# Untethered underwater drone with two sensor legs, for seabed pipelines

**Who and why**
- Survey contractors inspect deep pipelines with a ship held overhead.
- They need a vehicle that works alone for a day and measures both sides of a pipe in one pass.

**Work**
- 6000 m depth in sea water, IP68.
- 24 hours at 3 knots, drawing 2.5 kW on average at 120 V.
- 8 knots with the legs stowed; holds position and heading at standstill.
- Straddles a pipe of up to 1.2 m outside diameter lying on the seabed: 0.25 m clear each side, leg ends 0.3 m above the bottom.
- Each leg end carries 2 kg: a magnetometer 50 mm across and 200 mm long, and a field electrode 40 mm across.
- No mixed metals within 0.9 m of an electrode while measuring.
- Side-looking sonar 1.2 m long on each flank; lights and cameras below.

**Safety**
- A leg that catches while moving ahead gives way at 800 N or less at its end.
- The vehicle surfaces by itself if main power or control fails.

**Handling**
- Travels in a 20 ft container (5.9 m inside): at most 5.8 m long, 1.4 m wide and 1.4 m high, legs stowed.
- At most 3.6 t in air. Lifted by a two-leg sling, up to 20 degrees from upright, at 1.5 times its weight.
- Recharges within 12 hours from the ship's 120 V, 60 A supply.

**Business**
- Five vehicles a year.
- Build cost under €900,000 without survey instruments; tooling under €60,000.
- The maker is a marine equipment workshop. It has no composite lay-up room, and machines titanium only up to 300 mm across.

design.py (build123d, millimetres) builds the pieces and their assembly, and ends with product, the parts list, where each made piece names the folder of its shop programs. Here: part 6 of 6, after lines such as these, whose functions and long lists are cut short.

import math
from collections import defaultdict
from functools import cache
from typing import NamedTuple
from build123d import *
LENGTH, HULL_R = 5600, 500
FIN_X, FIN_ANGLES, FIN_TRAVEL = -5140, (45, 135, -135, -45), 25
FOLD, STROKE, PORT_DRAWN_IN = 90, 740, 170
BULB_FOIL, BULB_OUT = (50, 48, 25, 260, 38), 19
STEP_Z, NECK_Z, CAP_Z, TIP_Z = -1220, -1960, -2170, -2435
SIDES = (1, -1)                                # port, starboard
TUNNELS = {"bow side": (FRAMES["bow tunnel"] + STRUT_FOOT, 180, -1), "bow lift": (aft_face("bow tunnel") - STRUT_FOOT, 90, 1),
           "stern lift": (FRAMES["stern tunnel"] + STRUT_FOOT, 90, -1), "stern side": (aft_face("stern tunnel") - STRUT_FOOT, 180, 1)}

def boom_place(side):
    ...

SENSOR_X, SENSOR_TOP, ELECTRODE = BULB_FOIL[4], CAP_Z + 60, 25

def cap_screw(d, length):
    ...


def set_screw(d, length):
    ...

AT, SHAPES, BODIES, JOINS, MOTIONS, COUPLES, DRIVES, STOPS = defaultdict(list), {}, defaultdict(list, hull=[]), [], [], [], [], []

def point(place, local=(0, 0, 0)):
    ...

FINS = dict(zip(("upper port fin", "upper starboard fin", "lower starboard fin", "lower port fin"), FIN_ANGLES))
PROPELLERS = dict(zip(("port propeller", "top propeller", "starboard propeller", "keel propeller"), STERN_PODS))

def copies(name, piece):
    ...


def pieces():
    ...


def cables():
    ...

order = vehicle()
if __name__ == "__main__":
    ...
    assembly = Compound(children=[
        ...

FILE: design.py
        *copies("Screw M12x70", cap_screw(12, 70)),  # Screw M12x70
        *copies("Screw M16x50", cap_screw(16, 50)),  # Screw M16x50
        *copies("Set screw M10x25", set_screw(10, 25)),  # Set screw M10x25
    ])

    booms, drawn_in = ("port boom", "starboard boom"), {"port boom extension": PORT_DRAWN_IN, "starboard boom extension": 0}
    tunnels = [tunnel + " thruster" for tunnel in TUNNELS]
    product = {
        "name": "Argus seabed inspection vehicle",
        "yearly": 5,
        "pieces": pieces(),
        "bodies": dict(BODIES),
        # Glue is retaining compound in the drives and epoxy on the foam. Sniffers, electrodes, modem, transponder, coupler, deck fittings,
        # aerial and cable sleeves are bedded in sealant, which is cut to change them. Every screw takes thread locker
        # The weights hang on permanent magnets, and cannot be released out of the water. Slings stay within 20 degrees of upright.
        "joins": JOINS,
        "joints": MOTIONS,
        "stops": STOPS,
        "couples": COUPLES,
        "drives": DRIVES,
        "tools": [{"on": f"Tip cap-{k}", "at": point(boom_place(side), (SENSOR_X, side * BULB_OUT, TIP_Z + PORT_DRAWN_IN * (side > 0))), "payload_kg": 2} for k, side in enumerate(SIDES, 1)],
        "balances": True,
        # Supply: ten strings of four 30 V batteries give 120 V, 300 A (500 A for 30 s), by five harnesses to the mid junction box.
        # Each battery's output switch is held on by the enable loop, which runs through the isolator in the aft deck: with its plug out, all is dead.
        # Charging: deck socket (60 A, 9 hours) and dock coupler feed a bar of their own in the aft box, and from it a fused lead, with a blocking diode,
        # goes to the batteries' side of the contactor. So flat batteries take a charge, and with the deck key out no drive is live.
        # Behind the main contactor (500 A, two cores of 50 mm2), and so dead without the deck key, which is the stop button:
        #   120 V, 230 A, peak 450  starboard trunks, 2 x 50 mm2 aft and 2 x 16 mm2 forward -> fused drivers in the boxes -> 8 thrusters
        #                           (26 A each, peak 52, with Hall sensors)
        #   48 V, 31 A in each box  from its own converter. Mid, 19 A: 2 boom drives, 2 telescope gear motors, 5 lamp bars. Aft, 25 A:
        #                           4 fin drives, trim pump. Bow, 4 A: trim pump. Drives have Hall sensors and ring encoders, gear motors encoders.
        #                           Each boom's pivot has an absolute encoder behind the clutch, on the boom's cable; the stowed boom lies on a buffer
        # Ahead of the contactor, by a 10 A fuse in the mid box and the power converter:
        #   24 V, 13 of 20 A        distribution board. Always on: CONTROL (computer, switches), SAFETY (safety board with its coils).
        #                           Switched by the computer: PAYLOAD (processor, flank arrays, cameras), SENSORS (sonars, scanner, log, modem, transponder)
        #   12 V, 2 of 4 A          nose camera, sniffers, depth and fill sensors, magnetometers, electrodes, aerial
        # Signals and the 24 and 12 V rails go by the port trunk. The safety board feeds the contactor's coil, both boom brakes and each weight's
        # release coil, on the computer's commands. If the heartbeat stops, a leak probe is wet or the 24 V fails, it stops the drives and
        # drops both weights, from the backup battery if need be. Each magnet has a second coil, which only the transponder feeds, from its own cell
        # and outside every housing: when the ship calls for it, or when its mission timer runs out. It looks up, and carries status and position too.
        # The port trunk, thruster leads and drive leads are oil-filled hoses, by which the two compensators hold boxes, pods and drives
        # 0.5 bar over the sea. Every lead has a socket of its own on a free face of its box; bow and tail part there.
        "cables": cables(),
        "order": order,
        "show": [{"move": {**{slide: STROKE - at for slide, at in drawn_in.items()}, **dict.fromkeys(tunnels, 720)}, "seconds": 1},
                 {"move": {**dict.fromkeys(booms, FOLD), **dict.fromkeys(PROPELLERS, 720)}, "seconds": 1.5},
                 {"move": {**dict.fromkeys(FINS, FIN_TRAVEL), **dict.fromkeys(PROPELLERS, 1800)}, "seconds": 0.8},
                 {"move": {**dict.fromkeys(FINS, -FIN_TRAVEL), **dict.fromkeys(PROPELLERS, 2880)}, "seconds": 0.8},
                 {"move": {**dict.fromkeys(booms, 0), **dict.fromkeys(FINS, 0), **dict.fromkeys(PROPELLERS, 3600)}, "seconds": 1.5},
                 {"move": {**{slide: -at for slide, at in drawn_in.items()}, **dict.fromkeys(tunnels, 1440)}, "seconds": 1},
                 {"light": True, "seconds": 0.6}],
        "spec": {"grams": 3200000, "size": [None, LENGTH, None], "volts": 120, "watts": 2500, "run_hours": 24, "ip": 68},
    }
